University and pilot-line clean rooms make contacts and mirrors by lift-off: a thin metal film on a patterned wafer, with the resist then dissolved away. They need a box-style evaporator with an electron-beam source and a current-heated boat. One operator loads a wafer by a front door, watches the melt, and takes every coated surface out by that door for cleaning. Source power must drop whenever the door or a pull-off panel is open.

Metal from the beam source must arrive almost square to the wafer, or it coats the resist's side walls. Labs change materials weekly and open the chamber to room air for each wafer, and no oil may reach the film.

The maker is a vacuum-equipment builder with a machine shop and a clean welding bay. It has no foundry, and pays for no moulds or press tools.

The machine must accept accessories that labs own: one-inch baseplate feedthroughs (26 mm hole), 7 cc crucible liners and 19-inch instruments. The roughing pump stands elsewhere and joins by a KF25 flange.

| Item | Target or limit |
|---|---|
| Volume | 20 a year |
| Wafer | 200 mm, one at a time |
| Arrival angle, beam source | 9° from square or less, anywhere on the wafer |
| Film thickness, either source | within ±3% |
| Materials in one pump-down | 4 or more |
| Beam power | 5 kW or more |
| Wafer temperature | 150 °C or more |
| Base pressure | 5 × 10⁻⁷ mbar |
| Floor space, all but the roughing pump | 1.8 m wide, 2.0 m deep |
| Ceiling, including service lifts | 2.7 m |
| Mass | 1,000 kg |
| Spare one-inch ports | 4 or more |
| Supplies | 208 V three-phase 80 A; air 5.5 bar; nitrogen 0.5 bar; water 12 l/min, 3 bar, 20 °C |
| Build cost | $150,000 |

## Design

**The throw sets the chamber**

The worst ray leaves the far edge of the melt, about 12 mm off the axis, and lands on the wafer's far rim at 100 mm. To stay under 9° it needs 112 / tan 9° = 707 mm of height. I take 813 mm, which gives 7.9°. A throw of 1 m would be squarer still, but the ceiling decides against it. The wafer drive and lamps must lift about 75 mm to clear the roof. With 813 mm the machine stands 2,378 mm high and that lift reaches about 2,455 mm. With 1 m only some 60 mm would be left for a sling.

The working melt sits on the chamber's axis. The boat has to stand about 102 mm beside it. Over a still wafer its film would fall by about 13% from the near rim to the far one. Turning the wafer averages this to about 3% between centre and rim, or ±1.6% for an ideal source. So the holder turns, driven by a bought 20 rpm gear motor on the lid.

**A half-round vessel**

The air presses on everything. A flat-walled box would need walls of about 12 mm to keep a 560 × 1,067 mm panel near 100 MPa, and would weigh about 100 kg more. That would use up the margin under 1,000 kg. A rolled shell of 584 mm outside diameter and 6 mm wall carries the same pressure at 0.1 × 292 / 6 = 5 MPa. Buckling comes first, but a full cylinder of this size stands 0.92 × 193,000 × (6 / 289)^2.5 × 289 / 1,067 = 3 MPa, thirty times the load. The shell stands between two D-shaped plates 25 mm thick, which leave a straight front for the door.

The material is stainless 304. It welds cleanly, and its knife-edge ports can bite copper gaskets, which aluminium would not do reliably.

The door carries 0.592 × 1.09 m × 101 kPa = 65 kN. Its 6 mm skin is curved too, on a 25 mm frame. A 5.33 mm O-ring lies in a groove 4.1 mm deep, so it is squeezed by 23% when metal meets metal. The hinges have two pins each and a little play, so the vacuum can pull the door flat.

Two windows of 10 mm glass see about 3.5 MPa. The lower one looks down at 17° through an opening in the deck, onto the melt. Swinging flaps keep them clean between looks.

**Pumping water, without oil**

A chamber opened for every wafer is full of water vapour. A load lock would avoid that, but it needs a second chamber, pump and transfer arm, and the cost aim rules it out. A cryopump takes water best: a 200 mm throat has 314 cm², or about 4,600 l/s of water before losses. A turbopump of that bore is slower on water.

Under the chamber the pump would take the floor away from 14 feedthrough ports and catch falling flakes. It hangs behind instead, on a mitred elbow, with a gate valve between. Black slats in the neck and a shield on the deck block the vapour's straight way in. We build the pump's vessel, copper shield and panels round a bought two-stage cold head.

The gate has a 60 mm air cylinder, which pushes with 0.55 × 2,827 = 1,555 N. Wedges at 10° turn the last 12 mm of its stroke into lift against the seat.

**Five materials, one beam**

Four 7 cc pockets in a water-cooled copper hearth, plus the boat, make five. A row of fixed guns would need a supply each or a high-voltage switch, so one gun stays put and the hearth turns under its beam. A 40:1 worm drives it; with a lead angle of 4° it also holds the pocket without a brake. A two-track cam tells the controls when a pocket is centred.

The filament sits below the melt, out of its vapour. At 8 kV and about 11 mT along the way, electrons turn on a radius of 27 mm, so the beam curls up and over into the pocket. The supply gives 8 kV × 0.75 A = 6 kW. Taking 6 l/min, half the water, the cooling circuit warms by 6,000 / (0.1 × 4,186) = 14 °C.

Each source has its own air-driven shutter and crystal sensor.

**Heat for the wafer**

A wafer at 200 °C radiates roughly 110 W from both faces. Two 1 kW quartz lamps hang just above the holder in a bright spun pan that throws their heat down. Hung from the lid without the pan, they would mostly warm the collar.

**Fitting the floor, guarding the sources**

The control rack shares the chamber's welded frame of 50 mm tube, whose 6 mm wall takes a full M6 thread. The helium compressor beside the rack would make the machine over 1.8 m wide, whichever way it is turned. It stands behind the rack, next to the pump stack.

A keyed door switch and a switch behind each pull-off skin run in two channels to a safety relay. That relay drops one contactor for the gun and another for boat and lamps. An interlock board also blocks their commands.

**Made twenty a year**

With no moulds or press tools, sheet parts are laser-cut, and folded or rolled where needed, and most of the rest is turned or milled from stock. Welding pulls plates out of true, so the door's seal faces are milled in the finished weldment. Deep dishes such as the pump's shield are spun. Liners, deck and shields are plain sheet on screws and thumb nuts, so they can be lifted out and blasted. One small cord clamp is printed in nylon.

The main bought parts are the cold head, compressor, gun supply, rate controllers, sensors, gauges, lamps, electrical feedthroughs, motors, shutter actuators, bearings and seals.

**Order of assembly**

1. Weld and level the frame; fit the transformers; build the rack and bolt it on.
2. Bolt down the welded chamber. Fit the collar with its lamps and wire it, then hang the liners over the leads.
3. Fit feedthroughs, gun, deck, boat and shutters, then the wafer drive, holder and sensors.
4. Hang the glazed door, then elbow, gate and cryopump, then the roughing line and gauges.
5. Wire and plumb, set the compressor in place, and snap on the skins.

**Check against the brief**

- Volume: not shown; no part needs a mould or press tool made for it, but the shop hours for 20 a year must be added up.
- Wafer: met, one of 200 mm. It hangs 1,768 mm above the floor, so loading by one operator isn't shown; a step has to be worked out and tried.
- Arrival angle: met, 7.9° at worst from the beam source. The boat reaches about 15°, so it does not suit fine lift-off.
- Thickness: ±1.6% calculated for both ideal sources; to be tested.
- Materials: met, five.
- Beam power: the supply gives 6 kW; whether the emitter draws its current is to be tested.
- Wafer temperature and base pressure: to be tested.
- Floor space: met with both doors shut, 1,635 × 1,738 mm with the compressor. The open doors need free space beyond that, and the compressor must be pulled back before the rack's rear door can swing.
- Ceiling: met by the machine, 2,378 mm, and about 2,455 mm during the lift. A sling and hoist that fit the last 245 mm are still to be chosen.
- Mass: estimated at 830 kg, and nearer 910 kg when the parts and wiring are added up; to be weighed.
- Spare ports: met, five; an accessory taller than about 160 mm needs a hole cut in the deck.
- Supplies: electrical met; the busiest phase adds up to 18 + 10 + 10 + 7 + 3 = 48 A. The air cylinders are sized for 5.5 bar. Nitrogen at 0.5 bar feeds the cryopump's purge, whose flow is to be tested. Water flow through the narrow hearth passages is to be tested.
- View of the melt: met while it stands within about 7 mm of the crucible's rim.
- Source power with a guard open: missed while each source hangs on one contactor, which can weld shut. Before release, each needs a second contactor in series, dropped and watched by the same relay, and proved on each machine. Their places on the rails and their wiring have still to be worked out; the model does not have them.
- Coated surfaces out by the door: missed in part. Liners, deck, shields and shutters come out, but the neck's slats are welded in, the back wall is bare round the neck, where the liners are cut away, the short side walls next to the door have no liners, and film from the boat that slips past the wafer ring lands on the collar's wall and lid. All these must be cleaned in place. Before release, four things have to be worked out: a slat ring that screws into the neck, a sheet cover for the back wall round it, a sheet liner on thumb nuts for each side wall, and a liner for the collar round the lamps' posts and leads. The model does not have them.
- No oil: the cryopump and the bearings in the vacuum use none; the roughing pump must be a dry one too. What lubricates the sliding shaft seals, and that it stays off the film, is not yet shown.
- Labs' accessories and roughing pump: met, with 26 mm floor holes, 7 cc pockets, 19-inch rails and a KF25 port.
- Build cost: not costed; a single pump and gun, no load lock and no moulds serve it, but quotes and hours are needed before release.

Two dangers and one trade-off remain. Each source has a single contactor; if one welds shut, only the blocked command or the stop button stops that source, though the relay then refuses the next start. The gate stays shut without air only if friction at its shoes and glides together exceeds tan 10° = 0.18, which the first valve must show. If it slips while the chamber is open, air floods the cold pump; a lock that works without air must be designed before release. And without a load lock, every wafer costs a full pump-down.

design.py (build123d, millimetres) builds the pieces and their assembly, and ends with product, the parts list, where each made piece names the folder of its shop programs. Its other words: bodies: what moves as one, the first standing still; joins: how the copies of a body hold; joints: a tree, each at 0 in the pose drawn; after: joints that move first; holds_by: the pair that keeps a setting, or hand, or load; loose: taken away before the rest moves; stops: copies that meet at the end of a range; couples: gears, screws, belts and cables; followers: pushed along until they touch; springs: their two ends; order: each copy with the way it comes from, and how far; show: about six seconds of the product at work; along: threaded on before the wire is fixed; pushed: stays until it is moved on; yearly: how many are made in a year; spec: the ratings, loads, sizes and flows of such a product; drives: what moves each axis; tools: tool points with their payload; unit: two parts of one bought reducer or screw; harnesses: wires and cables with their ends, holds and runs, cut to length. Part 1 of 10:

FILE: design.py
"""Box-style electron-beam and thermal evaporator: cabinet, chamber, door, sources, rotation, pump stack and control rack."""
from functools import cache
from math import acos, asin, atan2, cos, degrees, hypot, pi, radians, sin, sqrt, tan

from build123d import *


# The origin lies on the floor under the chamber's axis.
UP, DOWN, LEFT, RIGHT, FRONT, BACK = (0, 0, 1), (0, 0, -1), (-1, 0, 0), (1, 0, 0), (0, -1, 0), (0, 1, 0)
ORIGIN, SIDES, CUT = (0, 0, 0), (-1, 1), Mode.SUBTRACT

# Metric fasteners, by thread diameter
PITCH = {3: 0.5, 4: 0.7, 5: 0.8, 6: 1, 8: 1.25, 10: 1.5, 12: 1.75, 16: 2}
CLEAR = {3: 3.4, 4: 4.5, 5: 5.5, 6: 6.6, 8: 9, 10: 11, 12: 13.5, 16: 17.5}
CAP_HEAD = {3: (5.5, 2.5), 4: (7, 3), 5: (8.5, 4), 6: (10, 5), 8: (13, 6)}  # across, key
BUTTON_HEAD = {3: (5.7, 2), 4: (7.6, 2.5), 5: (9.5, 3), 6: (10.5, 4), 8: (14, 5)}  # across, key
HEXAGON = {4: (7, 2.8, 3.2), 5: (8, 3.5, 4.7), 6: (10, 4, 5.2), 8: (13, 5.3, 6.8), 10: (16, 6.4, 8.4), 12: (18, 7.5, 10.8), 16: (24, 10, 14.8)}  # flats, head, nut
BEARINGS = {626: (6, 10.2, 19, 6), 6001: (12, 17.1, 28, 8), 6803: (17, 19.9, 26, 5)}  # bore, inner ring, outside, width
E_CLIPS = {5: (11, 0.7), 9: (18.5, 1.1)}  # by groove: outside, thickness
WAVE_WASHERS = {6: (6.4, 12, 0.5), 8: (8.4, 15, 0.5)}  # DIN 137: bore, outside, thickness
PIN_SEAT, JOURNAL_GRIP = 7.98, 0.006  # reamed hole for a pressed dowel 8; oversize of a shaft in its ball bearing (k5)

# Base frame and cabinet
TUBE, TUBE_WALL, CAP_T = 50, 6, 3  # the wall takes a full M6 thread
TUBE_CORNERS = {2: 4, 6: 9}  # outside radius of square tube, by its wall
FRAME_LEFT, CABINET_W, FRAME_RIGHT = -376, 813, 1040
FRAME_FRONT, FRAME_D, FRAME_Z = -340, 762, 50
TABLE_Z, TABLE_T = 774, 10
CABINET_RIGHT, FRAME_BACK, FRAME_TOP = FRAME_LEFT + CABINET_W, FRAME_FRONT + FRAME_D, FRAME_Z + TUBE
CABINET_X, FRAME_X, FRAME_Y = FRAME_LEFT + CABINET_W / 2, (FRAME_LEFT + FRAME_RIGHT) / 2, FRAME_FRONT + FRAME_D / 2
POST_XS, POST_YS = (FRAME_LEFT + TUBE / 2, CABINET_RIGHT - TUBE / 2), (FRAME_FRONT + TUBE / 2, FRAME_BACK - TUBE / 2)
POST_H = TABLE_Z - TABLE_T - TUBE - FRAME_TOP
POST_Z, SILL_Z, TOP_RAIL_Z = FRAME_TOP + POST_H / 2, FRAME_Z + TUBE / 2, TABLE_Z - TABLE_T - TUBE / 2
BEARER_Y = 330  # rear cross rail under the chamber
FOOT_XS, FOOT_YS, FOOT_BOSS_H = (*POST_XS, FRAME_RIGHT - TUBE / 2), (FRAME_Y - 305, FRAME_Y + 305), 16
SKIN_T, SKIN_DEPTH, SKIN_H, SKIN_Z = 1.5, 19, 650, 447
SKIN_STUD_ZS = (220, 690)  # the skins pull off ball studs; one jig drills the welded frame and the welded skins
STUD_NECK, STUD_BALL, HANGER_T, GROMMET_HOLE, GROMMET_LIP = 7.3, 8.5, 3, 13, 2  # a rubber grommet lets each stud stand 1.4 off its place
PULL_Z, FRONT_PULL_PITCH, SIDE_PULL_PITCH, PULL_HOLE = 642, 428, 376, (98, 44)
TRAY_T, TRAY_XS = 6, (-322, 383)
TRAY_SCREW_XS = (-290, 350)
SOCKET_PLATE_XS, SOCKET_PLATE_ZS, SOCKET_SCREW_ZS = (-368, -208), (60, 475), (124, 424)
SOCKET_X, SOCKET_Z, SOCKET_PITCH, SOCKET_EARS = -275, 360, 72, 56
OUTLET_BOX_D, CORD_D, CORD_GRIP, CLAMP_SIZE, CLAMP_SLIT, CLAMP_SCREWS = 45, 10, 8, (34, 8, 24), 1, 22  # a saddle squeezes the compressor's cord by a fifth
CONNECTOR, CONNECTOR_L, CONNECTOR_NECK = (-32, 48, -205), 100, 14  # its face, from the cord's hole
GAS_PLATE_XS, GAS_PLATE_ZS, GAS_SCREW_ZS = (-368, -269), (530, 710), (549, 687)
GAS_X, GAS_ZS, PLATE_T = -293, (549, 594, 639, 684), 2
PANE_T, PANE_SCREW_XS, PANE_LAP_Z, PANE_LAP_XS = 5, (-260, 105, 323), 378, (-150, 105)
PANE_SILL_XS, PANE_FOOT_Z = (-180, 350), 120
PANE_BOLTS = [*[(x, PANE_LAP_Z) for x in PANE_LAP_XS], *[(x, PANE_FOOT_Z) for x in PANE_SILL_XS]]
WIDE_WASHER_BORE, WIDE_WASHER_D, WIDE_WASHER_T = 6.4, 18, 1.6  # ISO 7093 M6; spreads the load of the lap screws over the acrylic
WATER_X, WATER_YS, WATER_ZS, WATER_W = 348, (437, 617), (206, 490), 50
WATER_BRACKET_T, WATER_BRACKET_ZS, WATER_SCREW_YS, WATER_SCREW_Z = 4, (296, 424), (482, 572), 425
WATER_WAY_YS = [WATER_YS[0] + 22.5 + 45 * k for k in range(4)]
SUPPLY_X, RETURN_X = 12, -12  # each way has a nipple for its supply and one for its return
AIR_BANK_ZS = (515, 647)
BOAT_TRANSFORMER, FILAMENT_TRANSFORMER, TRANSFORMER_FEET = (-140, 60), (180, -120), (190, 120)
DUCT_X, DUCT_Y, DUCT_L, DUCT_SCREWS = 85, 355, 580, 400
THYRISTOR_X, EARTH_BAR_X = 205, 198
REGULATOR_X, PURGE_X, GAS_UNIT_SCREWS = -150, -110, 34  # air regulator and purge valve, on either face of the rear cross rail
CHAMBER_EARTH, CABINET_EARTH, DOOR_EARTH = (150, 190), (300, 130), (985, 890)  # earth studs
DOOR_LEAD = (322, -190)  # where the door switch's cable passes the table

# Standard vacuum faces
KF = {16: (30, 17.2, 19, 40), 25: (40, 26.2, 25.4, 50)}  # ISO 2861: outside, recess, tube, axis to face of an elbow
KF_GAP, PIPE_WALL = 3.9, 1.6
ISO_K = {200: (240, 12, 213, 3.9), 320: (370, 17, 318, 5.6)}  # ISO 1609: outside, thickness, recess, web of the ring
CF_D, CF_T, CF_BOLTS, CF_GAP, CF_TUBE = 70, 12.7, 58.7, 0.7, 38.1  # CF40, ISO 3669
CF_KNIFE = (24.15, 20.95, 0.65, 20, 1.2)  # radius of recess and knife, depth of its tip, slope, depth of the floor
BOLT_HOLE, BOLT_D, BOLT_PITCH = 26, 25.4, 1.814  # one-inch baseplate feedthrough, 1-14 thread
BOLT_L, BOLT_THREAD_L = 45, 22
BOLT_GROOVE, HOUSING_GROOVE, WINDOW_GROOVE, COLLAR_GROOVE = (29, 37, 2.3), (35, 41.6, 1.9), (105, 114.6, 2.5), (325, 338, 3.8)  # for O-rings: inside, outside, depth

# Chamber
END_T, INSIDE_H, SHELL_R, WALL, RIM_R = 25, 1067, 292, 6, 320
FLOOR_Z = TABLE_Z + END_T
ROOF_Z = FLOOR_Z + INSIDE_H
CHAMBER_TOP, CHAMBER_MID = ROOF_Z + END_T, FLOOR_Z + INSIDE_H / 2
FACE_Y, FACE_X, CHEEK_X, JAMB_T = -262, 312, 280, 20
RIB_XS, RIB_YS, RIB_R = (268, 338), (-119, -94), 2
LIFTING_CIRCLE = 460  # three holes for M12 eye bolts in the roof
CHAMBER_BOLTS = [(side * x, y) for side in SIDES for x, y in ((299, -217), (305, -20), (100, 289))]
PORT_ANGLES, PORT_ZS, PORT_FACE_R, PORT_TUBE_L = (45, 135), (1051, 1583), 352, 58
SHEATH_D, SHEATH_END, PLUG_L, PLUG_GRIP = 3, (-30, 180, -115), 68, 12  # the thermocouple's lead, from its feedthrough
HEATER_PIN_L, HEATER_PLUG_L = 60, 42  # from the flange's back: the pins end in the port, behind the liner
PUMP_Z, NECK_D, NECK_WALL, NECK_Y, NECK_FACE_Y = 1152, 324, 3, 230, 439
SLAT_PITCH, SLAT_W, BAFFLE_T = 45, 54, 1.5
LINER_R, LINER_T, LINER_ZS, LINER_ANGLES = 279.5, 1, (975, 1845), (-17, 88.5)
STUD_ANGLE, STUD_ZS, STUD_H = 11, (1031, 1830), SHELL_R - WALL - LINER_R - LINER_T
ROOF_STUD_CIRCLE, DOOR_LINER_W, DOOR_STUD_PITCH, LINER_TAB_T = 420, 536, 504, 3  # liners of roof and door
TIE_MOUNT_R = 280  # the cables are held on the roof
CLIP_SIZE, CLIP_T, CLIP_ROOM, CLIP_ZS, CLIP_RS, LEAD_NOTCH = (20, 8), 0.5, 4.4, (1640, 1810), (245, 180), 30  # the lamps' leads run behind the liners, clipped to shell and roof

# Door
DOOR_Y, DOOR_T, DOOR_H, STILE_W, DOOR_R, DOOR_CROWN = FACE_Y - 0.3, 25, 1111, 40, 600, 99
DOOR_FRONT = DOOR_Y - DOOR_T
SEAL_W, SEAL_H, SEAL_R, SEAL_CORD, SEAL_GROOVE = 592, 1090, 14, 5.33, (4.8, 8.4, 4.1, 7)  # a dovetail keeps the ring in: mouth, floor, depth, outer corner
WINDOW_ZS, WINDOW_D, WINDOW_TUBE, WINDOW_SIGHT, WINDOW_SCREWS = (1079, 1659), 190, 101.6, 95, 160
COVER_GLASS_D, COVER_GLASS_T, CUSHION_T = 95, 2, 0.5  # the cover glass takes the coating, and a cushion keeps the ring off the window
GLASS_CLIP = (92, 98, 0.8)  # bore, outside, thickness of the spring ring that frees the cover glass from inside the door
WINDOW_Y, WINDOW_T, WINDOW_RING_T, WINDOW_TUBE_L, GLASS_D, GLASS_T = -400, 14, 13, 70, 120, 10
FLAP_ARM, FLAP_D, FLAP_Y, FLAP_SWING, GLAND_L = 110, 110, -330, 110.8, 72
FLAP_T, FLAP_BUSH_OUT, FLAP_SPRING_GAP = 1, 0.5, 0.6  # a wave washer draws the flap against its bush, and friction keeps it where it is set
GLAND_HEXAGONS, FLAP_SEAL_ZS = [(27, DOOR_CROWN + FLAP_Y - DOOR_Y, 10), (19, GLAND_L - 14, 10)], (GLAND_L - 5, GLAND_L - 10)  # flats, z, height
STIFFENER_Z = WINDOW_ZS[0] + CHAMBER_MID + DOOR_H / 2 - END_T - WINDOW_ZS[1]  # it stops the lower flap
HINGE, HINGE_ZS, LINK_L, LINK_W, LINK_H, LINK_ANGLE, LUG_H, WASHER_T = (-380, -250), (955, 1672), 60, 20, 35, -26, 25, 1.5
DOOR_OPEN, DOOR_SWING, KEEPER_T = 110, 255, 12  # open for loading, and folded back until the window rings meet the shell
KEEPER_SPRING_GAP, KEEPER_GAP = 0.9, 0.8  # the link stands off its keeper, so that the vacuum draws the door home on its flange
DOOR_PIN = (HINGE[0] + LINK_L * cos(radians(LINK_ANGLE)), HINGE[1] + LINK_L * sin(radians(LINK_ANGLE)))
HANDLE_X, HANDLE_OFF, HANDLE_POSTS = 300, 55, 124
LATCH_X, LATCH_Z = 343, 1315
LATCH_PLAY = 0.8  # the latch draws the door onto its seal, and the vacuum pulls it this much further; the keeper is set on a shim for welding
DOOR_SWITCH_Z, DOOR_SWITCH_SIZE, DOOR_SWITCH_SCREWS = 845, (14, 60, 30), 20  # low on the latch jamb; a key on the door works it
KEY_PAD_T, KEY_PAD_W, KEY_T, KEY_W, KEY_REACH = 4, 16, 3, 7, 22
KEY_Y = DOOR_Y - DOOR_T / 2

# Collar, wafer rotation, lamps and crystal heads
COLLAR_D, COLLAR_WALL, COLLAR_TOP, LID_T = 322, 5, 2046, 20
COLLAR_FLANGE_D, COLLAR_FLANGE_T, COLLAR_BOLTS = 384, 16, 362
ROTOR_D, HOUSING_D, HOUSING_H, NOSE_D, NOSE_L = 12, 44, 70, 32, 36
ROTOR_SEAL_ZS, ROTOR_BEARING_ZS = (8, 16), (24, 62)  # above the lid
MOUNT_ANGLE, MOTOR_OFFSET, MOUNT_PLATE, MOUNT_T, MOUNT_POSTS, MOUNT_POST_H = -26, 18, (108, 100), 8, (94, 86), 81
HUB_D, HUB_H, HUB_SCREWS, MOTOR_SCREWS, MOTOR_LEAD_ANGLE = 66, 14, 55, 74, 60
MOUNT_Z = COLLAR_TOP + HOUSING_H
MOTOR_Z = MOUNT_Z + 2 * MOUNT_T + MOUNT_POST_H
COUPLING_Z, COUPLING_L = 2164, 50
THROW, WAFER_D, WAFER_RING_D, WAFER_RING_T, WAFER_LIP, HANGER_H, HANGER_CIRCLE, SPIDER_T = 813, 200, 274, 5, 2, 40, 252, 4  # holder
SPIDER_HOLES = 190  # they hold the spider down for milling
HOOK_SEAT, HOOK_SLOT, WAFER_NOTCH = 1.5, 44, 12  # the ring lifts off the spider and is loaded on the bench, with tweezers
LAMP_YS, LAMP_L, LAMP_DROP, LAMP_LEAD, PROBE_X, PROBE_L = (-55, 55), 189, 24, (94, 0, 0), 80, 190
HEAT_SHIELD_D, HEAT_SHIELD_T, HEAT_SHIELD_H, HEAT_SHIELD_R = 276, 1, 40, 5  # inside; a bright pan turns the lamps' heat onto the wafer
STANDOFF_L = 162  # four carry the deck, and four hang the lamps just over the spider, far from the lid
HEAT_SHIELD_Z = COLLAR_TOP - LID_T - STANDOFF_L - HEAT_SHIELD_T
CUT_OUT, CUT_OUT_SCREWS = (30, 90), 26  # thermostat on the lid
SENSORS, SENSOR_DROP = [(-225, -138), (225, -138)], 110
OSCILLATORS, OSCILLATOR_SIZE = [(-240, 0), (240, 0)], (32, 38, 20)
SENSOR_TUBE = (3.2, 0.5, [ORIGIN, (0, 0, 126), (0, 380, 126 + 380 * tan(radians(6)))], 50)  # across, wall, way, radius

# Feedthroughs in the chamber's floor
GRID = 102
HV_PORTS, INSTRUMENT_PORT, WATER_PORT, INDEXER = [(0, -170), (GRID, -170)], (2 * GRID, -170), (0, 2 * GRID), (194, 38)
BLANK_PORTS = [(-GRID, -170), (-2 * GRID, -170), (-2 * GRID, -90), (GRID, -90), (2 * GRID, -90)]
BOAT_PORTS, GUN_PIVOT, BOAT_PIVOT = [(-GRID, -90), (-GRID, 110)], (124, 108), (-2 * GRID, 40)
ROTARY_PORTS = [GUN_PIVOT, BOAT_PIVOT, INDEXER]
NUTTED_PORTS = [*HV_PORTS, *BOAT_PORTS, *BLANK_PORTS, INSTRUMENT_PORT, WATER_PORT]
FLOOR_PORTS = NUTTED_PORTS + ROTARY_PORTS
GUN_LEGS, DRIVE_LEGS = [(x, y) for x in (-55, 55) for y in (15, 122)], [(129, 26), (129, 74)]
DECK_LEGS = [(side * x, y) for side in SIDES for x, y in ((160, 163), (242, -215))]
FLOOR_TAPS = GUN_LEGS + DRIVE_LEGS + DECK_LEGS
FLOOR_CLIPS = [(153, -90, 10), (95, -40, 70)]  # x, y and turn of the clips for the pocket switch's leads
STEM_D, STEM_HEAD_H, STEM_LOW, STEM_SEAL_ZS, STEM_BUSH_D, STEM_BUSH_L = 6, 14, -61, (4, 9), 10, 45
STEM_PLAY = 0.04  # off the stems: a reamed bush closes by 0.02 as it is pressed in
LANTERN_D, LANTERN_H, LANTERN_SCREWS, STEM_COUPLING_Z = 56, 66, 45, FLOOR_Z - 63  # under the floor
ACTUATOR_PORTS, THROTTLE_MOUTH = [(-20, 7, 24), (-20, -7, 24)], (-8, 0, 22)  # a throttle in each port holds a shutter to 0.5 s a stroke

# Electron gun, with the working pocket on the chamber's axis
GUN_PLATE_Z, GUN_PLATE_T, GUN_W, GUN_YS, POLE_T = 866, 6, 84, (-18, 90), 6
GUN_Z = GUN_PLATE_Z + GUN_PLATE_T
HEARTH_Y, HEARTH_D, HEARTH_Z, HEARTH_H, SPINDLE_D, SPINDLE_LOW = 24, 82, 932, 23, 17, 818
SOURCE_Z = HEARTH_Z + HEARTH_H
POCKET_D, POCKET_H, POCKET_SLOPE = 29.6, 14.3, tan(radians(15))  # pocket 7 cc
WAFER_Z = SOURCE_Z + THROW
SPIDER_Z = WAFER_Z - WAFER_LIP + WAFER_RING_T + HANGER_H
COVER_T, COVER_SCREWS, POLE_SCREWS = 5, [(-28, 80), (28, 80)], [(0, 921), (78, 921)]
UNION_D, UNION_H, UNION_SCREWS, UNION_SOCKET_Y, WATER_WAYS, UNION_SEAL_ZS = 44, 46, 35, 13, [(-8, 851), (8, 835)], (827, 843, 859)  # water union
SEAL_LAND_D, UNION_PILOT, UNION_SQUEEZE = 16.8, 2, 0.22  # the bearings pass clear over the seal land, and the lower one centres the union
COOLER_W, COOLER_YS, COOLER_H = 44, (60, 90), 42
MODULE, WHEEL_TEETH, WHEEL_W, WORM_D, WORM_L, WORM_Z = 1, 40, 8, 14, 22, 899
WHEEL_HUB_D, WHEEL_SCREW_DROP, CRUCIBLE_WALL = 28, 9, 2.4
CAM_Z, CAM_H, CAM_D, CAM_BORE, CAM_LOBE_R, CAM_RISE, CAM_ANGLE = 804, 11, 52, 12, 4, 2, -45  # on the spindle's end: it tells the pockets
POCKET_SWITCH, POCKET_SWITCH_FOOT, POCKET_SWITCH_SCREWS = (22, 14, 18), 4, [(-13, -12, 0), (-13, 12, 0)]
ROLLER_ZS, ROLLER_REACH, ROLLER_TRAVEL = (7.5, 13.5), 5.5, (-0.8, 1)  # a lobe presses its roller in by 1
WORM_Y = HEARTH_Y + (MODULE * WHEEL_TEETH + WORM_D) / 2
LEAD_ANGLE = degrees(atan2(MODULE, WORM_D))
BEAM_COUPLING_X, DRIVE_BLOCK_XS, DRIVE_FOOT_Z, CHAIN_X, MITRE_Z, MITRE_BOX = 84, (116, 142), 833, 156, 835, 48
DRIVE_SEAT, DRIVE_SEAT_DEPTH = BEARINGS[626][2], BEARINGS[626][3] + 0.1  # H7: the outer rings slide, with 0.2 of end float
DRIVE_SHOULDERS = [x - side * BEARINGS[626][3] - BEAM_COUPLING_X - 2 for x, side in zip(DRIVE_BLOCK_XS, SIDES)]  # from the shaft's end
SPROCKET_TEETH, CHAIN_PITCH, CHAIN_LINKS = 12, 6.35, 33
SPROCKET_R = CHAIN_PITCH / 2 / sin(pi / SPROCKET_TEETH)
GUN_FACE_Y, CATHODE_X, CATHODE_W, CATHODE_D, CATHODE_ZS = -10, 8.5, 15, 14, (882, 916)
INSULATOR_W, INSULATOR_T, INSULATOR_RIB, INSULATOR_SCREWS = 74, 12, 2, 64  # 12 of creepage or more
EMITTER_Y = GUN_FACE_Y - INSULATOR_T - CATHODE_D / 2
STRAP_Z, CATHODE_SCREW_Z, FILAMENT_Z, ANODE_SCREW_Z, COIL_SCREW = 889, 903, 920, 919, (-50, 944)
FILAMENT_Y, FILAMENT_D, FORMER_GAP, FORMER_T, FORMER_SCREWS = EMITTER_Y - 3, 3.4, 0.7, 0.5, 7
FORMER_Z, BEAM_MOUTH_Y = FILAMENT_Z + FILAMENT_D / 2 + FORMER_GAP, EMITTER_Y - CATHODE_D / 2
ANODE_GAP, ANODE_NOSE_W, ANODE_LOW, ANODE_WINDOW_W, ANODE_WINDOW_ZS = 2.5, 28, 911, 16, (915, 923)  # before the filament's slot: 8 kV can draw 1 A
# At 8 kV, with 16 mT between the pole plates (11 on average along its way), the beam leaves forward by the anode's window, rises through the coil can and the deck, and falls into the pocket
DECK_OPENING_YS = (COIL_SCREW[0] - 18, 28)
HV_TOP, STRAP_T, STRAP_TAB = 60, 1, 18
BOOT_L, BOOT_GRIP = 66, 18  # boots over the high-voltage terminals in the cabinet
CAN_SIZE, CAN_NOSE_W, FRONT_COIL_Y, LEAD_TUBE_L, LEAD_SCREW_ZS = (32, 24), 36, -29, 41, (13, 31)
CAN_SLOT_XS, CAN_SLOT_W, CAN_SLOT_DEPTH, CAN_LEAD_Z, CAN_SCREW = (-34, -23), 4, 1.5, -5, (-37, 5.5)  # on its front: the channel for a lead, and an earthing screw
SIDE_COIL_X, BOBBIN_D, BOBBIN_L, BOBBIN_CORE, BOBBIN_CHEEK, BOBBIN_LEAD_IN = 24, 16, 28, 6, 2, 0.5  # sweep coils

# Boat, shutters and shields
BOAT_POST_D, BOAT_STUB_H, BOAT_ARM_Z, BOAT_ARM_T, BOAT_L, BOAT_T, BOAT_CLAMP_Y, BOAT_SEAT = 19, 62, 1010, 8, 100, 0.3, 44, 1.5
BOAT_HOLE, BOAT_LIFT = 28, 4  # two shoulder washers keep each current feedthrough off the floor
STEM_TOP, SHUTTER_POST_Z, SHUTTER_SWING = 905, 890, 45
GUN_SHUTTER_Z, BOAT_SHUTTER_Z, GUN_DISC_D, BOAT_DISC_D, DISC_T, DISC_DROP = 1015, 1090, 130, 80, 2, 13
BOAT = (-GRID, (BOAT_PORTS[0][1] + BOAT_PORTS[1][1]) / 2)
GUN_ARM, BOAT_ARM = hypot(*GUN_PIVOT), hypot(BOAT[0] - BOAT_PIVOT[0], BOAT[1] - BOAT_PIVOT[1])
GUN_ARM_ANGLE = degrees(atan2(-GUN_PIVOT[1], -GUN_PIVOT[0])) + SHUTTER_SWING
BOAT_ARM_ANGLE = degrees(atan2(BOAT[1] - BOAT_PIVOT[1], BOAT[0] - BOAT_PIVOT[0]))
DECK_Z, DECK_T, DECK_X, DECK_YS = FLOOR_Z + STANDOFF_L, 3, 260, (-250, 224)
REAR_SHIELD, SIDE_SHIELD, SHIELD_SCREWS = (0, 135), (190, -55), 200
LEAD_TAB, LEAD_TAB_W, LEAD_TAB_H, LEAD_TAB_T = (146, -170), 17, 25, 1.5

# Pump stack
STACK_Y, ELBOW_D, ELBOW_WALL = 623, 203, 3
GATE_Z, GATE_H, GATE_D, GATE_BORE, GATE_BOLTS = 924, 80, 285, 200, 260  # ISO-F200
INLET_FACE_Y, OUTLET_FACE_Z = NECK_FACE_Y + ISO_K[320][3], GATE_Z + GATE_H / 2 + ISO_K[200][3]
SPOOL_TOP, SPOOL_H = GATE_Z - GATE_H / 2 - ISO_K[200][3], 76
CRYO_TOP, CRYO_BOTTOM, RELIEF_ANGLE = SPOOL_TOP - SPOOL_H - ISO_K[200][3], 450, 135
CLAWS = {200: (10, 10, 20), 320: (12, 15, 24)}  # bolt, its distance from the rim, width
CLAW_T = 9

# Gate valve, about the middle of its bore
BONNET_W, BONNET_H, BONNET_WALL, BONNET_END, BONNET_R, BONNET_LIP = 248, 48, 10, 358, 100, 3
SADDLE_D, SADDLE_H, SADDLE_Y, EAR_W, EAR_T, BONNET_SCREWS = 320, 60, 60, 304, 22, (286, 38)
GATE_ROOM_D, GATE_ROOM_ZS, GATE_STROKE, ROD_D, ROD_Z = 240, (-20, 12), 222, 17, -6  # the room's ceiling is the seat
BONNET_Z, BONNET_SEAL_H, BONNET_SEAL_ANGLE, SLOT_R = sum(GATE_ROOM_ZS) / 2, 44, 59, 10
GATE_PLATE_D, GATE_PLATE_T, GATE_GROOVE, KEEL_W, KEEL_Y, KEEL_H = 222, 8, (210.5, 3, 6, 2.6), 160, 70, 27  # dovetail: middle, mouth, floor, depth
WEDGE_ANGLE, WEDGE_TRAVEL, GATE_PIN_YS, GATE_PIN_Z, GATE_PIN_D = 10, 12, (-45, 45), -7, 8
SHOE_L, SHOE_W, SHOE_SHANK = 16, 12, 16  # flat shoes spread the gate's load over the wedges
CARRIAGE_W, CARRIAGE_END, CARRIAGE_ZS, GLIDE_X, GLIDE_YS, GATE_SPRING_YS = 224, 122, (-18, 1), 105, (-32, 54), (62, 96)
CYLINDER_YS, CYLINDER_D, CYLINDER_BORE, HEAD_W, HEAD_SCREWS, HEAD_FLANGE_T = (392, 643), 72, 60, 84, 65, 17
HEAD_L, HEAD_SPIGOT, GASKET_GAP, CYLINDER_COLLAR, CAP_SPIGOT, CAP_THREAD = CYLINDER_YS[0] - BONNET_END, 3, 0.8, (78, 5), 14, 62
ROD_L, CYLINDER_L = CYLINDER_YS[0] + HEAD_SPIGOT - CARRIAGE_END, CYLINDER_YS[1] - CYLINDER_YS[0] - GASKET_GAP
ROD_SEAL_ZS, ROD_BUSH, AIR_WAYS, AIR_PORT_Z = (4, 13), (22, 20), [(8, 20), (8, 32)], 9  # the second way runs on in the cylinder's wall
CYLINDER_PIN, CYLINDER_PIN_D, CYLINDER_PIN_L, CYLINDER_PIN_IN = (0, -34.5), 3, 10, 6  # a dowel lines that way up through the gasket
SWITCH_SCREWS, CAP_SWITCH, HEAD_SWITCH = [(-5.5, -8, 0), (-5.5, 8, 0)], (-20, 0, 4), (-HEAD_W / 2, 21, 21)

# Cryopump, from the face of its flange
PUMP_BASE_T, EXPANDER_D, STAGE_ZS, STAGE_SCREWS, REGEN_BLOCK, RELIEF_H = 8, 60, (-230, -75), 46, 32, 25
SHIELD_D, SHIELD_T, SHIELD_RIM_D, SHIELD_TOP, LOUVRE_SCREWS = 168, 2, 193, -39, 185
LOUVRE_DISHES, LOUVRE_CROSS_T = [(r - 5, r) for r in (14, 32, 50, 68)], 3  # radii of a dish's hole and floor
ARRAY_D, ARRAY_BORE, ARRAY_COLLAR, ARRAY_L, ARRAY_THREAD_L, ARRAY_PITCH, CRYOPANELS = 32, 24.5, 40, 108, 14, 24, 5
CRYOPANEL_DISH, DISH_H, DISH_T = (ARRAY_D / 2 + 0.05, 45), 18, 1
PURGE_TUBE_D, PURGE_TUBE_Y, PURGE_TUBE_ZS, PURGE_HOLE = 6, -70, (-30, 160), 10  # from the base; it passes clear through the shield's floor

# Roughing line and gauges
STUB_R, STUB_L = 96, {16: 36, 25: 42}
GAUGE_Y, VENT_Z, VENT_LIFT, SPARE_ANGLE = 546, 1044, 8, 45
STUB_HOLES = ((SPARE_ANGLE, KF[16][2]), (0, 25.5), (180, 25.5))  # in the elbow's inlet: angle, across
RISER_X, RISER_Y = -(STUB_R + STUB_L[25] + KF_GAP + KF[25][3]), 776
TEE_Z, REGEN_Z, BRANCH_Z, BRANCH_R, PUMP_PORT_X, WELD_FLANGE_L = 660, 405, 912, 8, 76, 14
GAUGE_TEE_Y, VENT_TEE_X = RISER_Y + BRANCH_R + STUB_L[16] + KF_GAP + KF[16][3], STUB_R + STUB_L[16] + KF_GAP + KF[16][3]
KF25_REACH, KF16_REACH = KF[25][3] + KF_GAP, KF[16][3] + KF_GAP  # from a fitting's middle to the next face
PIPE_L = {"top": RISER_Y - GAUGE_Y - 2 * KF25_REACH, "riser": PUMP_Z - TEE_Z - 2 * KF25_REACH, "drop": TEE_Z - REGEN_Z - 2 * KF25_REACH,
          "bottom": -RISER_X - 2 * KF25_REACH, "cross": PUMP_PORT_X - RISER_X - KF25_REACH}  # face to face
BALL_VALVE_L, REGEN_FACE_Y = 120, RISER_Y - KF25_REACH
REGEN_Y = REGEN_FACE_Y - 8 - REGEN_BLOCK / 2

# Angle valves, about the crossing of their ports
VALVE_W, VALVE_ZS, VALVE_COVER_Z, VALVE_COVER_T, VALVE_PORT_L, VALVE_AIR_Z, VALVE_SCREWS = 48, (-24, 26), 58, 5, 30, 37, 36
POPPET_LIFT, SEAT_Z, POPPET_T, SEAT_GROOVE, BELLOWS_FLANGE = 12, -14, 6, (26, 1.8, 3.4, 1.55), (44, 4)
VALVE_BORE, VALVE_PISTON_H, VALVE_SEAL_Z, SPRING_SEAT = 35, 8, 32.5, 3
VALVE_PISTON_Z = VALVE_COVER_Z - POPPET_LIFT - VALVE_PISTON_H
BELLOWS = (20.5, 30, VALVE_ZS[1] - BELLOWS_FLANGE[1] - SEAT_Z - POPPET_T)  # inside, outside, fitted length
VALVE_SPRING, GATE_SPRING = (2.3, 19.5, VALVE_ZS[1] + SPRING_SEAT - SEAT_Z - POPPET_T), (1.2, 10, GATE_SPRING_YS[1] - GATE_SPRING_YS[0])  # wire, outside, fitted length

# Control rack
RACK_X, RACK_W, RACK_FRONT, RACK_BACK, RACK_TOP = 740, 600, -352, 432, 1695
RACK_TUBE, RACK_WALL, RACK_SHEET = 40, 2, 1.5
RIVET_NUT_D, RIVET_NUT_HEAD, RIVET_NUT_L = 7, 9, 10  # countersunk M5 rivet nuts in the thin tubes
RACK_INSIDE = RACK_W - 2 * (RACK_SHEET + RACK_TUBE)
RACK_POST_XS, RACK_POST_YS = (RACK_X - (RACK_INSIDE + RACK_TUBE) / 2, RACK_X + (RACK_INSIDE + RACK_TUBE) / 2), (-311, 385)
RACK_Y, RACK_D = sum(RACK_POST_YS) / 2, RACK_POST_YS[1] - RACK_POST_YS[0] + RACK_TUBE
RACK_POST_H = RACK_TOP - 4 - FRAME_TOP
RACK_RAIL_ZS, RACK_TIE_ZS = (FRAME_TOP + RACK_TUBE / 2, RACK_TOP - RACK_SHEET - RACK_TUBE / 2), (640, 1560)  # ties
RACK_BOLT_PITCH, POST_PLUG_T, SIDE_SCREW_ZS = 428, 12, (250, 890, 1522)
RACK_FLOOR_Z, MAINS_GLAND, MAINS_D, GLAND_THREAD_L = FRAME_TOP + 5, (510, 330), 19.6, 14  # floor of the rack and entry of the mains
BEZEL_ZS, BEZEL_DEPTH, BEZEL_STILE, BEZEL_RAIL, BEZEL_RELIEF = (131, 1670), 35, (30, 57.5), (20, 35), 2.5  # stile and rail: width of the face, and with the sloped reveal
UNIT, PANEL_W, PANEL_T, PANEL_HOLES, PANEL_Y, UNIT_ZERO, UNITS = 44.45, 482.6, 3, 465, -311, 167, 33  # EIA-310 19 inch rack
BAYS = {"supply": (0, 8), "short blank": (8, 3), "stick": (11, 6), "blank": (17, 6), "gun": (23, 3), "rate": (26, 3), "screen": (29, 4)}  # first unit, units
SCREEN_X, SCREEN_SCREWS, START_X, STOP_X, RATE_PITCH, RATE_SCREWS = -94, (188, 140), 86, 164, 220, (203, 72)
RATE_DROP = UNIT / 2  # the rate panel runs on over the free unit above the controllers, and keeps fingers out
STICK_X, STICK_OFF, STICK_Z, HOLSTER_H = 543, 50, 786, 105
RACK_DOOR_ZS, RACK_DOOR_T, RACK_DOOR_DEPTH, RACK_DOOR_SWING = (136, 1670), 2, 20, 205
RACK_HINGE = (RACK_X + RACK_W / 2 - 10, RACK_BACK - 10)
GRILLE, FAN, ISOLATOR, LOCK = (732, 890), (732, 416), (557, 1468), (464, 956)  # x and z on the rear door
GRILLE_SCREWS, FAN_SCREWS, ISOLATOR_SCREWS, LOCK_SCREWS = [(80, 93), (-80, -93)], [(0, 139), (0, -139)], [(28, 0), (-28, 0)], [(0, 50), (0, -165)]
ISOLATOR_SHAFT, ISOLATOR_TAPS = 6, (26, -22)  # square of the door shaft; two small terminals feed the controls
GEAR_PLATE_Y, GEAR_PLATE_ZS, GEAR_PLATE_T, GEAR_SCREW_BACK = 220, (600, 1610), 2.5, 22  # plate for the switchgear
DIN_RAIL_ZS, DIN_RAIL_L, RACK_DUCT_ZS = (1290, 1090, 890, 700), 440, (1376, 1190, 990, 790)
RAIL_DEVICES = {  # width, height, depth, poles
    "Gun breaker": (54, 85, 76, 3), "Branch breaker": (36, 85, 76, 2), "Main contactor": (85, 125, 125, 5), "Control supply": (60, 125, 120, 5), "Lamp thyristor": (45, 110, 130, 4),
    "Rotation drive": (70, 110, 90, 6), "Indexer drive": (35, 110, 90, 6), "Safety relay": (45, 100, 115, 6), "PLC": (230, 100, 85, 24),
    **dict.fromkeys(("Pump contactor", "Source contactor"), (45, 85, 97, 6)), "Terminal strip": (413, 56, 50, 59)}
CAGE_W, CAGE_DEPTH = 8, 5  # the largest terminal
FUSE_TERMINAL = 13  # the 24 V for panel, gauges and switches enter the strip here
EARTH_TERMINAL_W = 12  # beyond the strip's last pole; it takes the mains' 16 mm2 with a ferrule
POLE_PITCH, COMB_POLES, COMB_X, COMB_FEED = 18, 11, 652, (-72, 16, 32)  # a comb busbar feeds the breakers behind the main contactor
LACING_L, LACING_W, LACING_H, LACING_T, LACING_FOOT, LACING_PITCH = 480, 20, 85, 2, 24, 14  # bars that the cables are tied to
STRIP_BAR_Z, SIDE_BAR_X, SIDE_BAR_ZS, FRONT_BAR_ZS = 612, 500, (875, 1360), (745, 1150, 1430)
BUSH_Y, BUSH_ZS, BUSH_HOLE, STICK_GLAND, SUPPLY_STUD_Y = 300, (250, 460, 540, 1385), 50, (612, 632), -80
BOARD, BOARD_SIZE, BOARD_SCREWS, BOARD_T, BOARD_OFF = (800, 1468), (160, 100), (75, 90), 1.6, 10  # interlock board
SWITCHES, COMMANDS = ("GUARDS", "VACUUM", "FLOW"), ("BEAM", "MELT", "HEAT")  # what the board watches, and what it lets through
HEADER_PITCH, HEADER_Y = 5.08, -38
HEADERS = {  # place of pin 1 in pitches, nets
    "J1": (-13, ("+24V", "0V", *SWITCHES)), "J2": (2, (*(f"{net}_OK" for net in SWITCHES), *COMMANDS)), "J3": (11, tuple(f"{net}_ON" for net in COMMANDS))}
COMPRESSOR, COMPRESSOR_SIZE = (990, 758), (495, 450, 425)


# ---------------------------------------------------------------- Places and features


def at(x=0, y=0, z=0, way=UP, turn=0):
    """A place whose z points along way and, where way is level, whose y points up; then turned about its z."""
    across = Vector(UP).cross(Vector(way))
    return Location(Plane((x, y, z), x_dir=across if across.length > 1e-9 else RIGHT, z_dir=way)) * Rot(0, 0, turn)


def radial(r, angle, z=0, centre=(0, 0)):
    return (centre[0] + r * cos(radians(angle)), centre[1] + r * sin(radians(angle)), z)


def circle_of(n, d, z=0, start=0, centre=(0, 0)):
    """n points on a circle of diameter d."""
    return [radial(d / 2, start + 360 * k / n, z, centre) for k in range(n)]


def grid(xs, ys, zs):
    return [(x, y, z) for x in xs for y in ys for z in zs]


def span(size, middle=0):
    return (middle - size / 2, middle + size / 2)


def row(n, pitch, middle=0):
    return [middle + (k - (n - 1) / 2) * pitch for k in range(n)]


def oblong(xs, ys, r=0):
    return [(xs[0], ys[0], r), (xs[1], ys[0], r), (xs[1], ys[1], r), (xs[0], ys[1], r)]


def mirrored(half):
    """Corners on the side of +x, and back along their images."""
    return half + [(-x, *rest) for x, *rest in half[::-1]]


def outline(corners):
    """A sketch through corners (x, y) or (x, y, radius)."""
    stations = []
    for k, corner in enumerate(corners):
        here, r = Vector(corner[:2]), corner[2] if len(corner) > 2 else 0
        back, on = ((Vector(other[:2]) - here).normalized() for other in (corners[k - 1], corners[(k + 1) % len(corners)]))
        half = radians(back.get_angle(on)) / 2
        stations.append([here + back * (r / tan(half)), here + (back + on).normalized() * (r / sin(half) - r), here + on * (r / tan(half))] if r else [here])
    with BuildSketch() as sketch:
        with BuildLine():
            for before, station in zip(stations[-1:] + stations, stations):
                if (station[0] - before[-1]).length > 1e-6:
                    Line(before[-1], station[0])
                if len(station) == 3:
                    ThreePointArc(*station)
        make_face()
    return sketch.sketch


def prism(corners, depth, place=Location(), mode=Mode.ADD):
    extrude(place * outline(corners), amount=depth, dir=Plane(place).z_dir, mode=mode)


def lathe(profile, place=Location(), mode=Mode.ADD, arc=360):
    """Revolves corners (r, z) about the z of place."""
    revolve(place * Rot(90, 0, 0) * outline(profile), axis=Axis(place.position, Plane(place).z_dir), revolution_arc=arc, mode=mode)


def block(xs, ys, zs, mode=Mode.ADD, r=0):
    prism(oblong(xs, ys, r), abs(zs[1] - zs[0]), Pos(0, 0, min(zs)), mode)


def rod(d, starts, length, way=UP, mode=Mode.ADD):
    with Locations(*[at(*start, way) for start in (starts if isinstance(starts, list) else [starts])]):
        Cylinder(d / 2, length, align=(Align.CENTER, Align.CENTER, Align.MIN), mode=mode)


def drill(d, starts, depth, way=UP):
    rod(d, starts, depth, way, CUT)


def pads(size, middles, mode=Mode.ADD):
    """Like boxes about their middles: keys, fins or, cut, slots."""
    with Locations(*middles):
        Box(*size, mode=mode)


def hexagon(flats, start, length, way=UP, mode=Mode.ADD):
    prism([point[:2] for point in circle_of(6, flats / cos(pi / 6))], length, at(*start, way), mode)


def folded(path, t, width, place=Location()):
    """Bent sheet: path is one face, the metal lies to its left, and every inside radius is t."""
    ways = [(Vector(b) - Vector(a)).normalized() for a, b in zip(path, path[1:])]
    near, far = [], []
    for point, a, b in zip(path, ways[:1] + ways, ways + ways[-1:]):
        bend = a.cross(b).Z
        radii = (0, 0) if abs(bend) < 1e-9 else (2 * t, t) if bend > 0 else (t, 2 * t)
        other = Vector(point) + Vector(-a.Y - b.Y, a.X + b.X) * (t / (1 + a.dot(b)))
        near.append((*point, radii[0]))
        far.append((other.X, other.Y, radii[1]))
    prism(near + far[::-1], width, place)


def pan(w, h, depth, t):
    """A tray with its outer face on z = 0 and four flanges folded toward -z."""
    for across, along, place in ((w, h, at(0, h / 2 - 2 * t, 0, FRONT)), (h, w, at(2 * t - w / 2, 0, 0, RIGHT))):
        folded([(across / 2, -depth), (across / 2, 0), (-across / 2, 0), (-across / 2, -depth)], t, along - 4 * t, place)


def box_tube(size, wall, length, way):
    """Square tube along way, about its middle."""
    start = at(*(Vector(way) * (-length / 2)), way)
    prism(oblong(span(size), span(size), TUBE_CORNERS[wall]), length, start)
    prism(oblong(span(size - 2 * wall), span(size - 2 * wall), TUBE_CORNERS[wall] - wall), length, start, CUT)


def tube(d, wall, start, length, way=UP):
    rod(d, start, length, way)
    drill(d - 2 * wall, start, length, way)


def face_groove(groove, way=UP, z=0):
    inside, outside, depth = groove
    lathe(oblong((inside / 2, outside / 2), (0, depth)), at(0, 0, z, way), CUT)


def ring_dovetail(groove, side=1, corner=0):
    """The section (r, z) of a groove that narrows at its mouth and so keeps its O-ring."""
    middle, mouth, floor, depth = groove
    return [(middle / 2 + across, *rest) for across, *rest in mirrored([(mouth / 2, 0), (floor / 2, side * depth, corner)])]


def bent_rod(d, points, r, mode=Mode.ADD):
    with BuildLine() as path:
        FilletPolyline(*points, radius=r)
    with BuildSketch(Plane(points[0], z_dir=Vector(points[1]) - Vector(points[0]))) as section:
        Circle(d / 2)
    sweep(section.sketch, path.wire(), mode=mode)


def bent_tube(d, wall, points, r):
    bent_rod(d, points, r)
    bent_rod(d - 2 * wall, points, r, CUT)


# ---------------------------------------------------------------- Standard parts


def shank(d, length):
    tip = min(0.12 * d, 0.6)
    return [(0, -length), (d / 2 - tip, -length), (d / 2, tip - length), (d / 2, 0)]


@cache
def make_cap_screw(d, length, vented=False):
    head, key = CAP_HEAD[d]
    with BuildPart() as piece:
        lathe([*shank(d, length), (head / 2, 0), (head / 2, 0.9 * d), (head / 2 - 0.1 * d, d), (0, d)])
        hexagon(key, (0, 0, d), 0.55 * d, DOWN, CUT)
        if vented:
            drill(d / 4, (0, 0, -length), length + d)
    return piece.part


@cache
def make_button_screw(d, length, vented=False):
    head, key = BUTTON_HEAD[d]
    with BuildPart() as piece:
        lathe([*shank(d, length), (head / 2, 0), (head / 2, 0.08 * d), (0.4 * head, 0.38 * d, 0.5 * d), (0.22 * head, 0.55 * d), (0, 0.55 * d)])
        hexagon(key, (0, 0, 0.55 * d), 0.33 * d, DOWN, CUT)
        if vented:
            drill(d / 4, (0, 0, -length), length + d)
    return piece.part

@cache
def make_hex_bolt(d, length):
    flats, head, _ = HEXAGON[d]
    with BuildPart() as piece:
        lathe([*shank(d, length), (0, 0)])
        hexagon(flats, ORIGIN, head)
    return piece.part


@cache
def make_set_screw(d, length):
    with BuildPart() as piece:
        lathe([*shank(d, length), (0, 0)])
        hexagon(d / 2, ORIGIN, 0.4 * min(length, 1.5 * d), DOWN, CUT)
    return piece.part


@cache
def make_nut(d, flats, height):
    with BuildPart() as piece:
        hexagon(flats, ORIGIN, height)
        drill(d, ORIGIN, height)
    return piece.part


@cache
def make_ring(bore, outside, height):
    with BuildPart() as piece:
        rod(outside, ORIGIN, height)
        drill(bore, ORIGIN, height)
    return piece.part


@cache
def make_spring(wire, outside, length):
    with BuildPart() as piece:
        tube(outside, wire, ORIGIN, length)
    return piece.part


@cache
def make_dowel(d, length):
    with BuildPart() as piece:
        lathe([(0, 0), (d / 2 - 0.4, 0), (d / 2, 0.4), (d / 2, length - 0.4), (d / 2 - 0.4, length), (0, length)])
    return piece.part


@cache
def make_o_ring(bore, cord):
    with BuildPart() as piece:
        Torus((bore + cord) / 2, cord / 2)
    return piece.part


@cache
def make_e_clip(groove):
    outside, t = E_CLIPS[groove]
    with BuildPart() as piece:
        rod(outside, ORIGIN, t)
        drill(groove, ORIGIN, t)
        block((0, outside), span(0.8 * groove), (0, t), CUT)
    return piece.part


def journals(number, zs):
    """Seats on a shaft for ball bearings whose lower faces lie at zs."""
    bore, _, _, width = BEARINGS[number]
    rod(bore + JOURNAL_GRIP, grid([0], [0], zs), width)


@cache
def make_inner_ring(number):
    bore, ring, _, width = BEARINGS[number]
    with BuildPart() as piece:
        tube(ring, (ring - bore) / 2, ORIGIN, width)
    return piece.part


@cache
def make_outer_ring(number):
    _, ring, outside, width = BEARINGS[number]
    with BuildPart() as piece:
        tube(outside, (outside - ring) / 2 - 0.03, ORIGIN, width)
    return piece.part


# ---------------------------------------------------------------- Base frame and cabinet


@cache
def make_end_sill():
    with BuildPart() as piece:
        box_tube(TUBE, TUBE_WALL, FRAME_D - 2 * CAP_T, BACK)
        drill(CLEAR[16], [(0, y - FRAME_Y, -TUBE / 2) for y in FOOT_YS], TUBE_WALL)
    return piece.part


@cache
def make_middle_sill():
    with BuildPart() as piece:
        box_tube(TUBE, TUBE_WALL, FRAME_D - 2 * TUBE, BACK)
        drill(CLEAR[16], [(0, y - FRAME_Y, -TUBE / 2) for y in FOOT_YS], TUBE_WALL)
    return piece.part


def long_sill(side):
    box_tube(TUBE, TUBE_WALL, FRAME_RIGHT - FRAME_LEFT - 2 * TUBE, RIGHT)
    drill(6, [(x - FRAME_X, 0, TUBE / 2) for x in TRAY_SCREW_XS], TUBE_WALL, DOWN)
    drill(6, [(x - FRAME_X, RACK_POST_YS[side] - POST_YS[side], TUBE / 2) for x in span(RACK_BOLT_PITCH, RACK_X)], TUBE_WALL, DOWN)


@cache
def make_front_sill():
    with BuildPart() as piece:
        long_sill(0)
    return piece.part


@cache
def make_rear_sill():
    with BuildPart() as piece:
        long_sill(1)
        drill(6, [(x - FRAME_X, TUBE / 2, 0) for x in (EARTH_BAR_X, *PANE_SILL_XS)], TUBE_WALL, FRONT)
    return piece.part


@cache
def make_corner_post():
    with BuildPart() as piece:
        box_tube(TUBE, TUBE_WALL, POST_H, UP)
        drill(5, [(-TUBE / 2, 0, z - POST_Z) for z in (*SKIN_STUD_ZS, *AIR_BANK_ZS)], TUBE_WALL, RIGHT)
        drill(5, [(0, -TUBE / 2, z - POST_Z) for z in SKIN_STUD_ZS], TUBE_WALL, BACK)
        drill(6, [(0, TUBE / 2, z - POST_Z) for z in sorted({*SOCKET_SCREW_ZS, *GAS_SCREW_ZS, *WATER_BRACKET_ZS})], TUBE_WALL, FRONT)
    return piece.part


@cache
def make_top_rail():
    with BuildPart() as piece:
        box_tube(TUBE, TUBE_WALL, FRAME_D - 2 * CAP_T, BACK)
        drill(4, grid([0], span(22), [-TUBE / 2]), TUBE_WALL)
    return piece.part


@cache
def make_cross_rail():
    with BuildPart() as piece:
        box_tube(TUBE, TUBE_WALL, CABINET_W - 2 * TUBE, RIGHT)
        drill(5, grid(span(56, THYRISTOR_X - CABINET_X) + span(GAS_UNIT_SCREWS, PURGE_X - CABINET_X), [TUBE / 2], [0]), TUBE_WALL, FRONT)
        drill(5, grid(span(GAS_UNIT_SCREWS, REGULATOR_X - CABINET_X), [-TUBE / 2], [0]), TUBE_WALL, BACK)
        drill(4, grid(span(22), [0], [-TUBE / 2]), TUBE_WALL)
    return piece.part


@cache
def make_tube_cap():
    with BuildPart() as piece:
        block(span(TUBE - 2), span(TUBE - 2), (0, CAP_T), r=TUBE_CORNERS[TUBE_WALL] - 1)
    return piece.part


@cache
def make_foot_boss():
    with BuildPart() as piece:
        tube(32, 8, ORIGIN, FOOT_BOSS_H)
    return piece.part


@cache
def make_levelling_foot():
    with BuildPart() as piece:
        lathe([(0, 0), (26, 0), (26, 5), (12, 11), (8, 11), (8, 84), (7, 85), (0, 85)])
        hexagon(19, (0, 0, 11), 8)
    return piece.part


@cache
def make_table():
    with BuildPart() as piece:
        block((FRAME_LEFT, CABINET_RIGHT), (FRAME_FRONT, FRAME_BACK), (0, TABLE_T), r=2)
        prism([(-250, -215, 30), (250, -215, 30), (250, 240, 110), (-250, 240, 110)], TABLE_T, mode=CUT)  # opening for the feedthroughs
        drill(8, [(x, y, 0) for x, y in CHAMBER_BOLTS], TABLE_T)
        drill(10, (*DOOR_LEAD, 0), TABLE_T)
        drill(5, grid(PANE_SCREW_XS, [FRAME_BACK], [TABLE_T / 2]), 10, FRONT)
    return piece.part


def transformer_feet(centre, z=0):
    return grid(span(TRANSFORMER_FEET[0], centre[0]), span(TRANSFORMER_FEET[1], centre[1]), [z])


@cache
def make_cabinet_floor():
    with BuildPart() as piece:
        block(TRAY_XS, (FRAME_FRONT + 8, FRAME_BACK - 8), (0, TRAY_T), r=3)
        drill(CLEAR[6], grid(TRAY_SCREW_XS, POST_YS, [0]), TRAY_T)
        drill(6, transformer_feet(BOAT_TRANSFORMER) + transformer_feet(FILAMENT_TRANSFORMER), TRAY_T)
        drill(5, grid(span(DUCT_SCREWS, DUCT_X), [DUCT_Y], [0]), TRAY_T)
    return piece.part


def skin(width, pull_pitch):
    pan(width, SKIN_H, SKIN_DEPTH, SKIN_T)
    for x in span(pull_pitch):
        block(span(PULL_HOLE[0], x), span(PULL_HOLE[1], PULL_Z - SKIN_Z), (-SKIN_T, 0), CUT, r=6)


@cache
def make_front_skin():
    with BuildPart() as piece:
        skin(CABINET_W, FRONT_PULL_PITCH)
    return piece.part


@cache
def make_side_skin():
    with BuildPart() as piece:
        skin(FRAME_D, SIDE_PULL_PITCH)
    return piece.part


@cache
def make_skin_hanger():
    """Channel behind a skin, about its grommet."""
    half = TUBE / 2 - SKIN_T
    with BuildPart() as piece:
        folded([(-half, 14), (-half, 0), (half, 0), (half, 14)], HANGER_T, 40, at(0, 20, 0, FRONT))
        drill(GROMMET_HOLE, ORIGIN, HANGER_T)
    return piece.part


@cache
def make_skin_stud():
    """Its ball leads the skin on, and snaps through a grommet."""
    neck, r = 2 * GROMMET_LIP + HANGER_T, STUD_BALL / 2
    with BuildPart() as piece:
        lathe([*shank(5, 8), (STUD_NECK / 2, 0), (STUD_NECK / 2, neck), (r, neck + 1.5, 2), (r, neck + 5, 3), (2.2, neck + 8), (0, neck + 8)])
        hexagon(3, (0, 0, neck + 8), 2.5, DOWN, CUT)
    return piece.part


@cache
def make_recessed_pull():
    w, h = PULL_HOLE[0] - 0.2, PULL_HOLE[1] - 0.2
    with BuildPart() as piece:
        block(span(118), span(59), (0, 2.5))
        chamfer(piece.edges().group_by(Axis.Z)[-1], 1.8)
        block(span(w), span(h), (-15, 0), r=6)
        for side in SIDES:
            prism([(side * (h / 2 - 0.5), -SKIN_T - 0.1), (side * (h / 2 + 0.5), -SKIN_T - 0.1), (side * (h / 2 - 0.5), -9)], 30, at(-15, 0, 0, RIGHT))
        block(span(w - 2), span(h - 2), (-14, 2.5), CUT, r=5)
    return piece.part


@cache
def make_skin_switch():
    """Under a top rail; the skin holds in two plungers, one for each channel of the guard relay."""
    with BuildPart() as piece:
        block(span(32), (-20, 14), (-16, 0), r=2)
        rod(7, grid(span(14), [-20], [-8]), TUBE / 2 + SKIN_DEPTH - SKIN_T - 20, FRONT)
        drill(CLEAR[4], grid(span(22), [0], [-16]), 16)
        drill(8, grid(span(22), [0], [-16]), 5)
    return piece.part


@cache
def make_socket_plate():
    """Like all plates on the rear of the cabinet it lies flat, with the machine's height along y."""
    with BuildPart() as piece:
        block(SOCKET_PLATE_XS, SOCKET_PLATE_ZS, (0, PLATE_T), r=3)
        drill(48, grid([SOCKET_X], row(3, SOCKET_PITCH, SOCKET_Z), [0]), PLATE_T)
        drill(CLEAR[3], grid(span(SOCKET_EARS, SOCKET_X), [SOCKET_Z], [0]) + [p for z in span(2 * SOCKET_PITCH, SOCKET_Z) for p in circle_of(3, 60, 0, 90, (SOCKET_X, z))], PLATE_T)
        drill(16, grid([SOCKET_X + 37], row(4, 36, 184), [0]) + grid([SOCKET_X - 37], row(4, 36, 184), [0]), PLATE_T)
        drill(CLEAR[6], grid(POST_XS[:1], SOCKET_SCREW_ZS, [0]), PLATE_T)
    return piece.part


@cache
def make_gas_plate():
    with BuildPart() as piece:
        block(GAS_PLATE_XS, GAS_PLATE_ZS, (0, PLATE_T), r=5)
        drill(12.5, grid([GAS_X], GAS_ZS, [0]), PLATE_T)
        drill(CLEAR[6], grid(POST_XS[:1], GAS_SCREW_ZS, [0]), PLATE_T)
    return piece.part


@cache
def make_bulkhead_union():
    with BuildPart() as piece:
        rod(12, (0, 0, -20), 20)
        hexagon(19, ORIGIN, 6)
        rod(11, (0, 0, 6), 12)
        drill(4, (0, 0, -20), 38)
    return piece.part


@cache
def make_pump_socket():
    with BuildPart() as piece:
        lathe([(0, -25), (22, -25), (22, 0), (33, 0), (33, 3, 1.5), (21, 3), (21, -2), (18, -2), (18, 2), (0, 2)])
        drill(CLEAR[3], grid(span(SOCKET_EARS), [0], [0]), 3)
        pads((2, 8, 16), [at(*radial(10, a), turn=a) for a in (90, 210, 330)], CUT)
    return piece.part
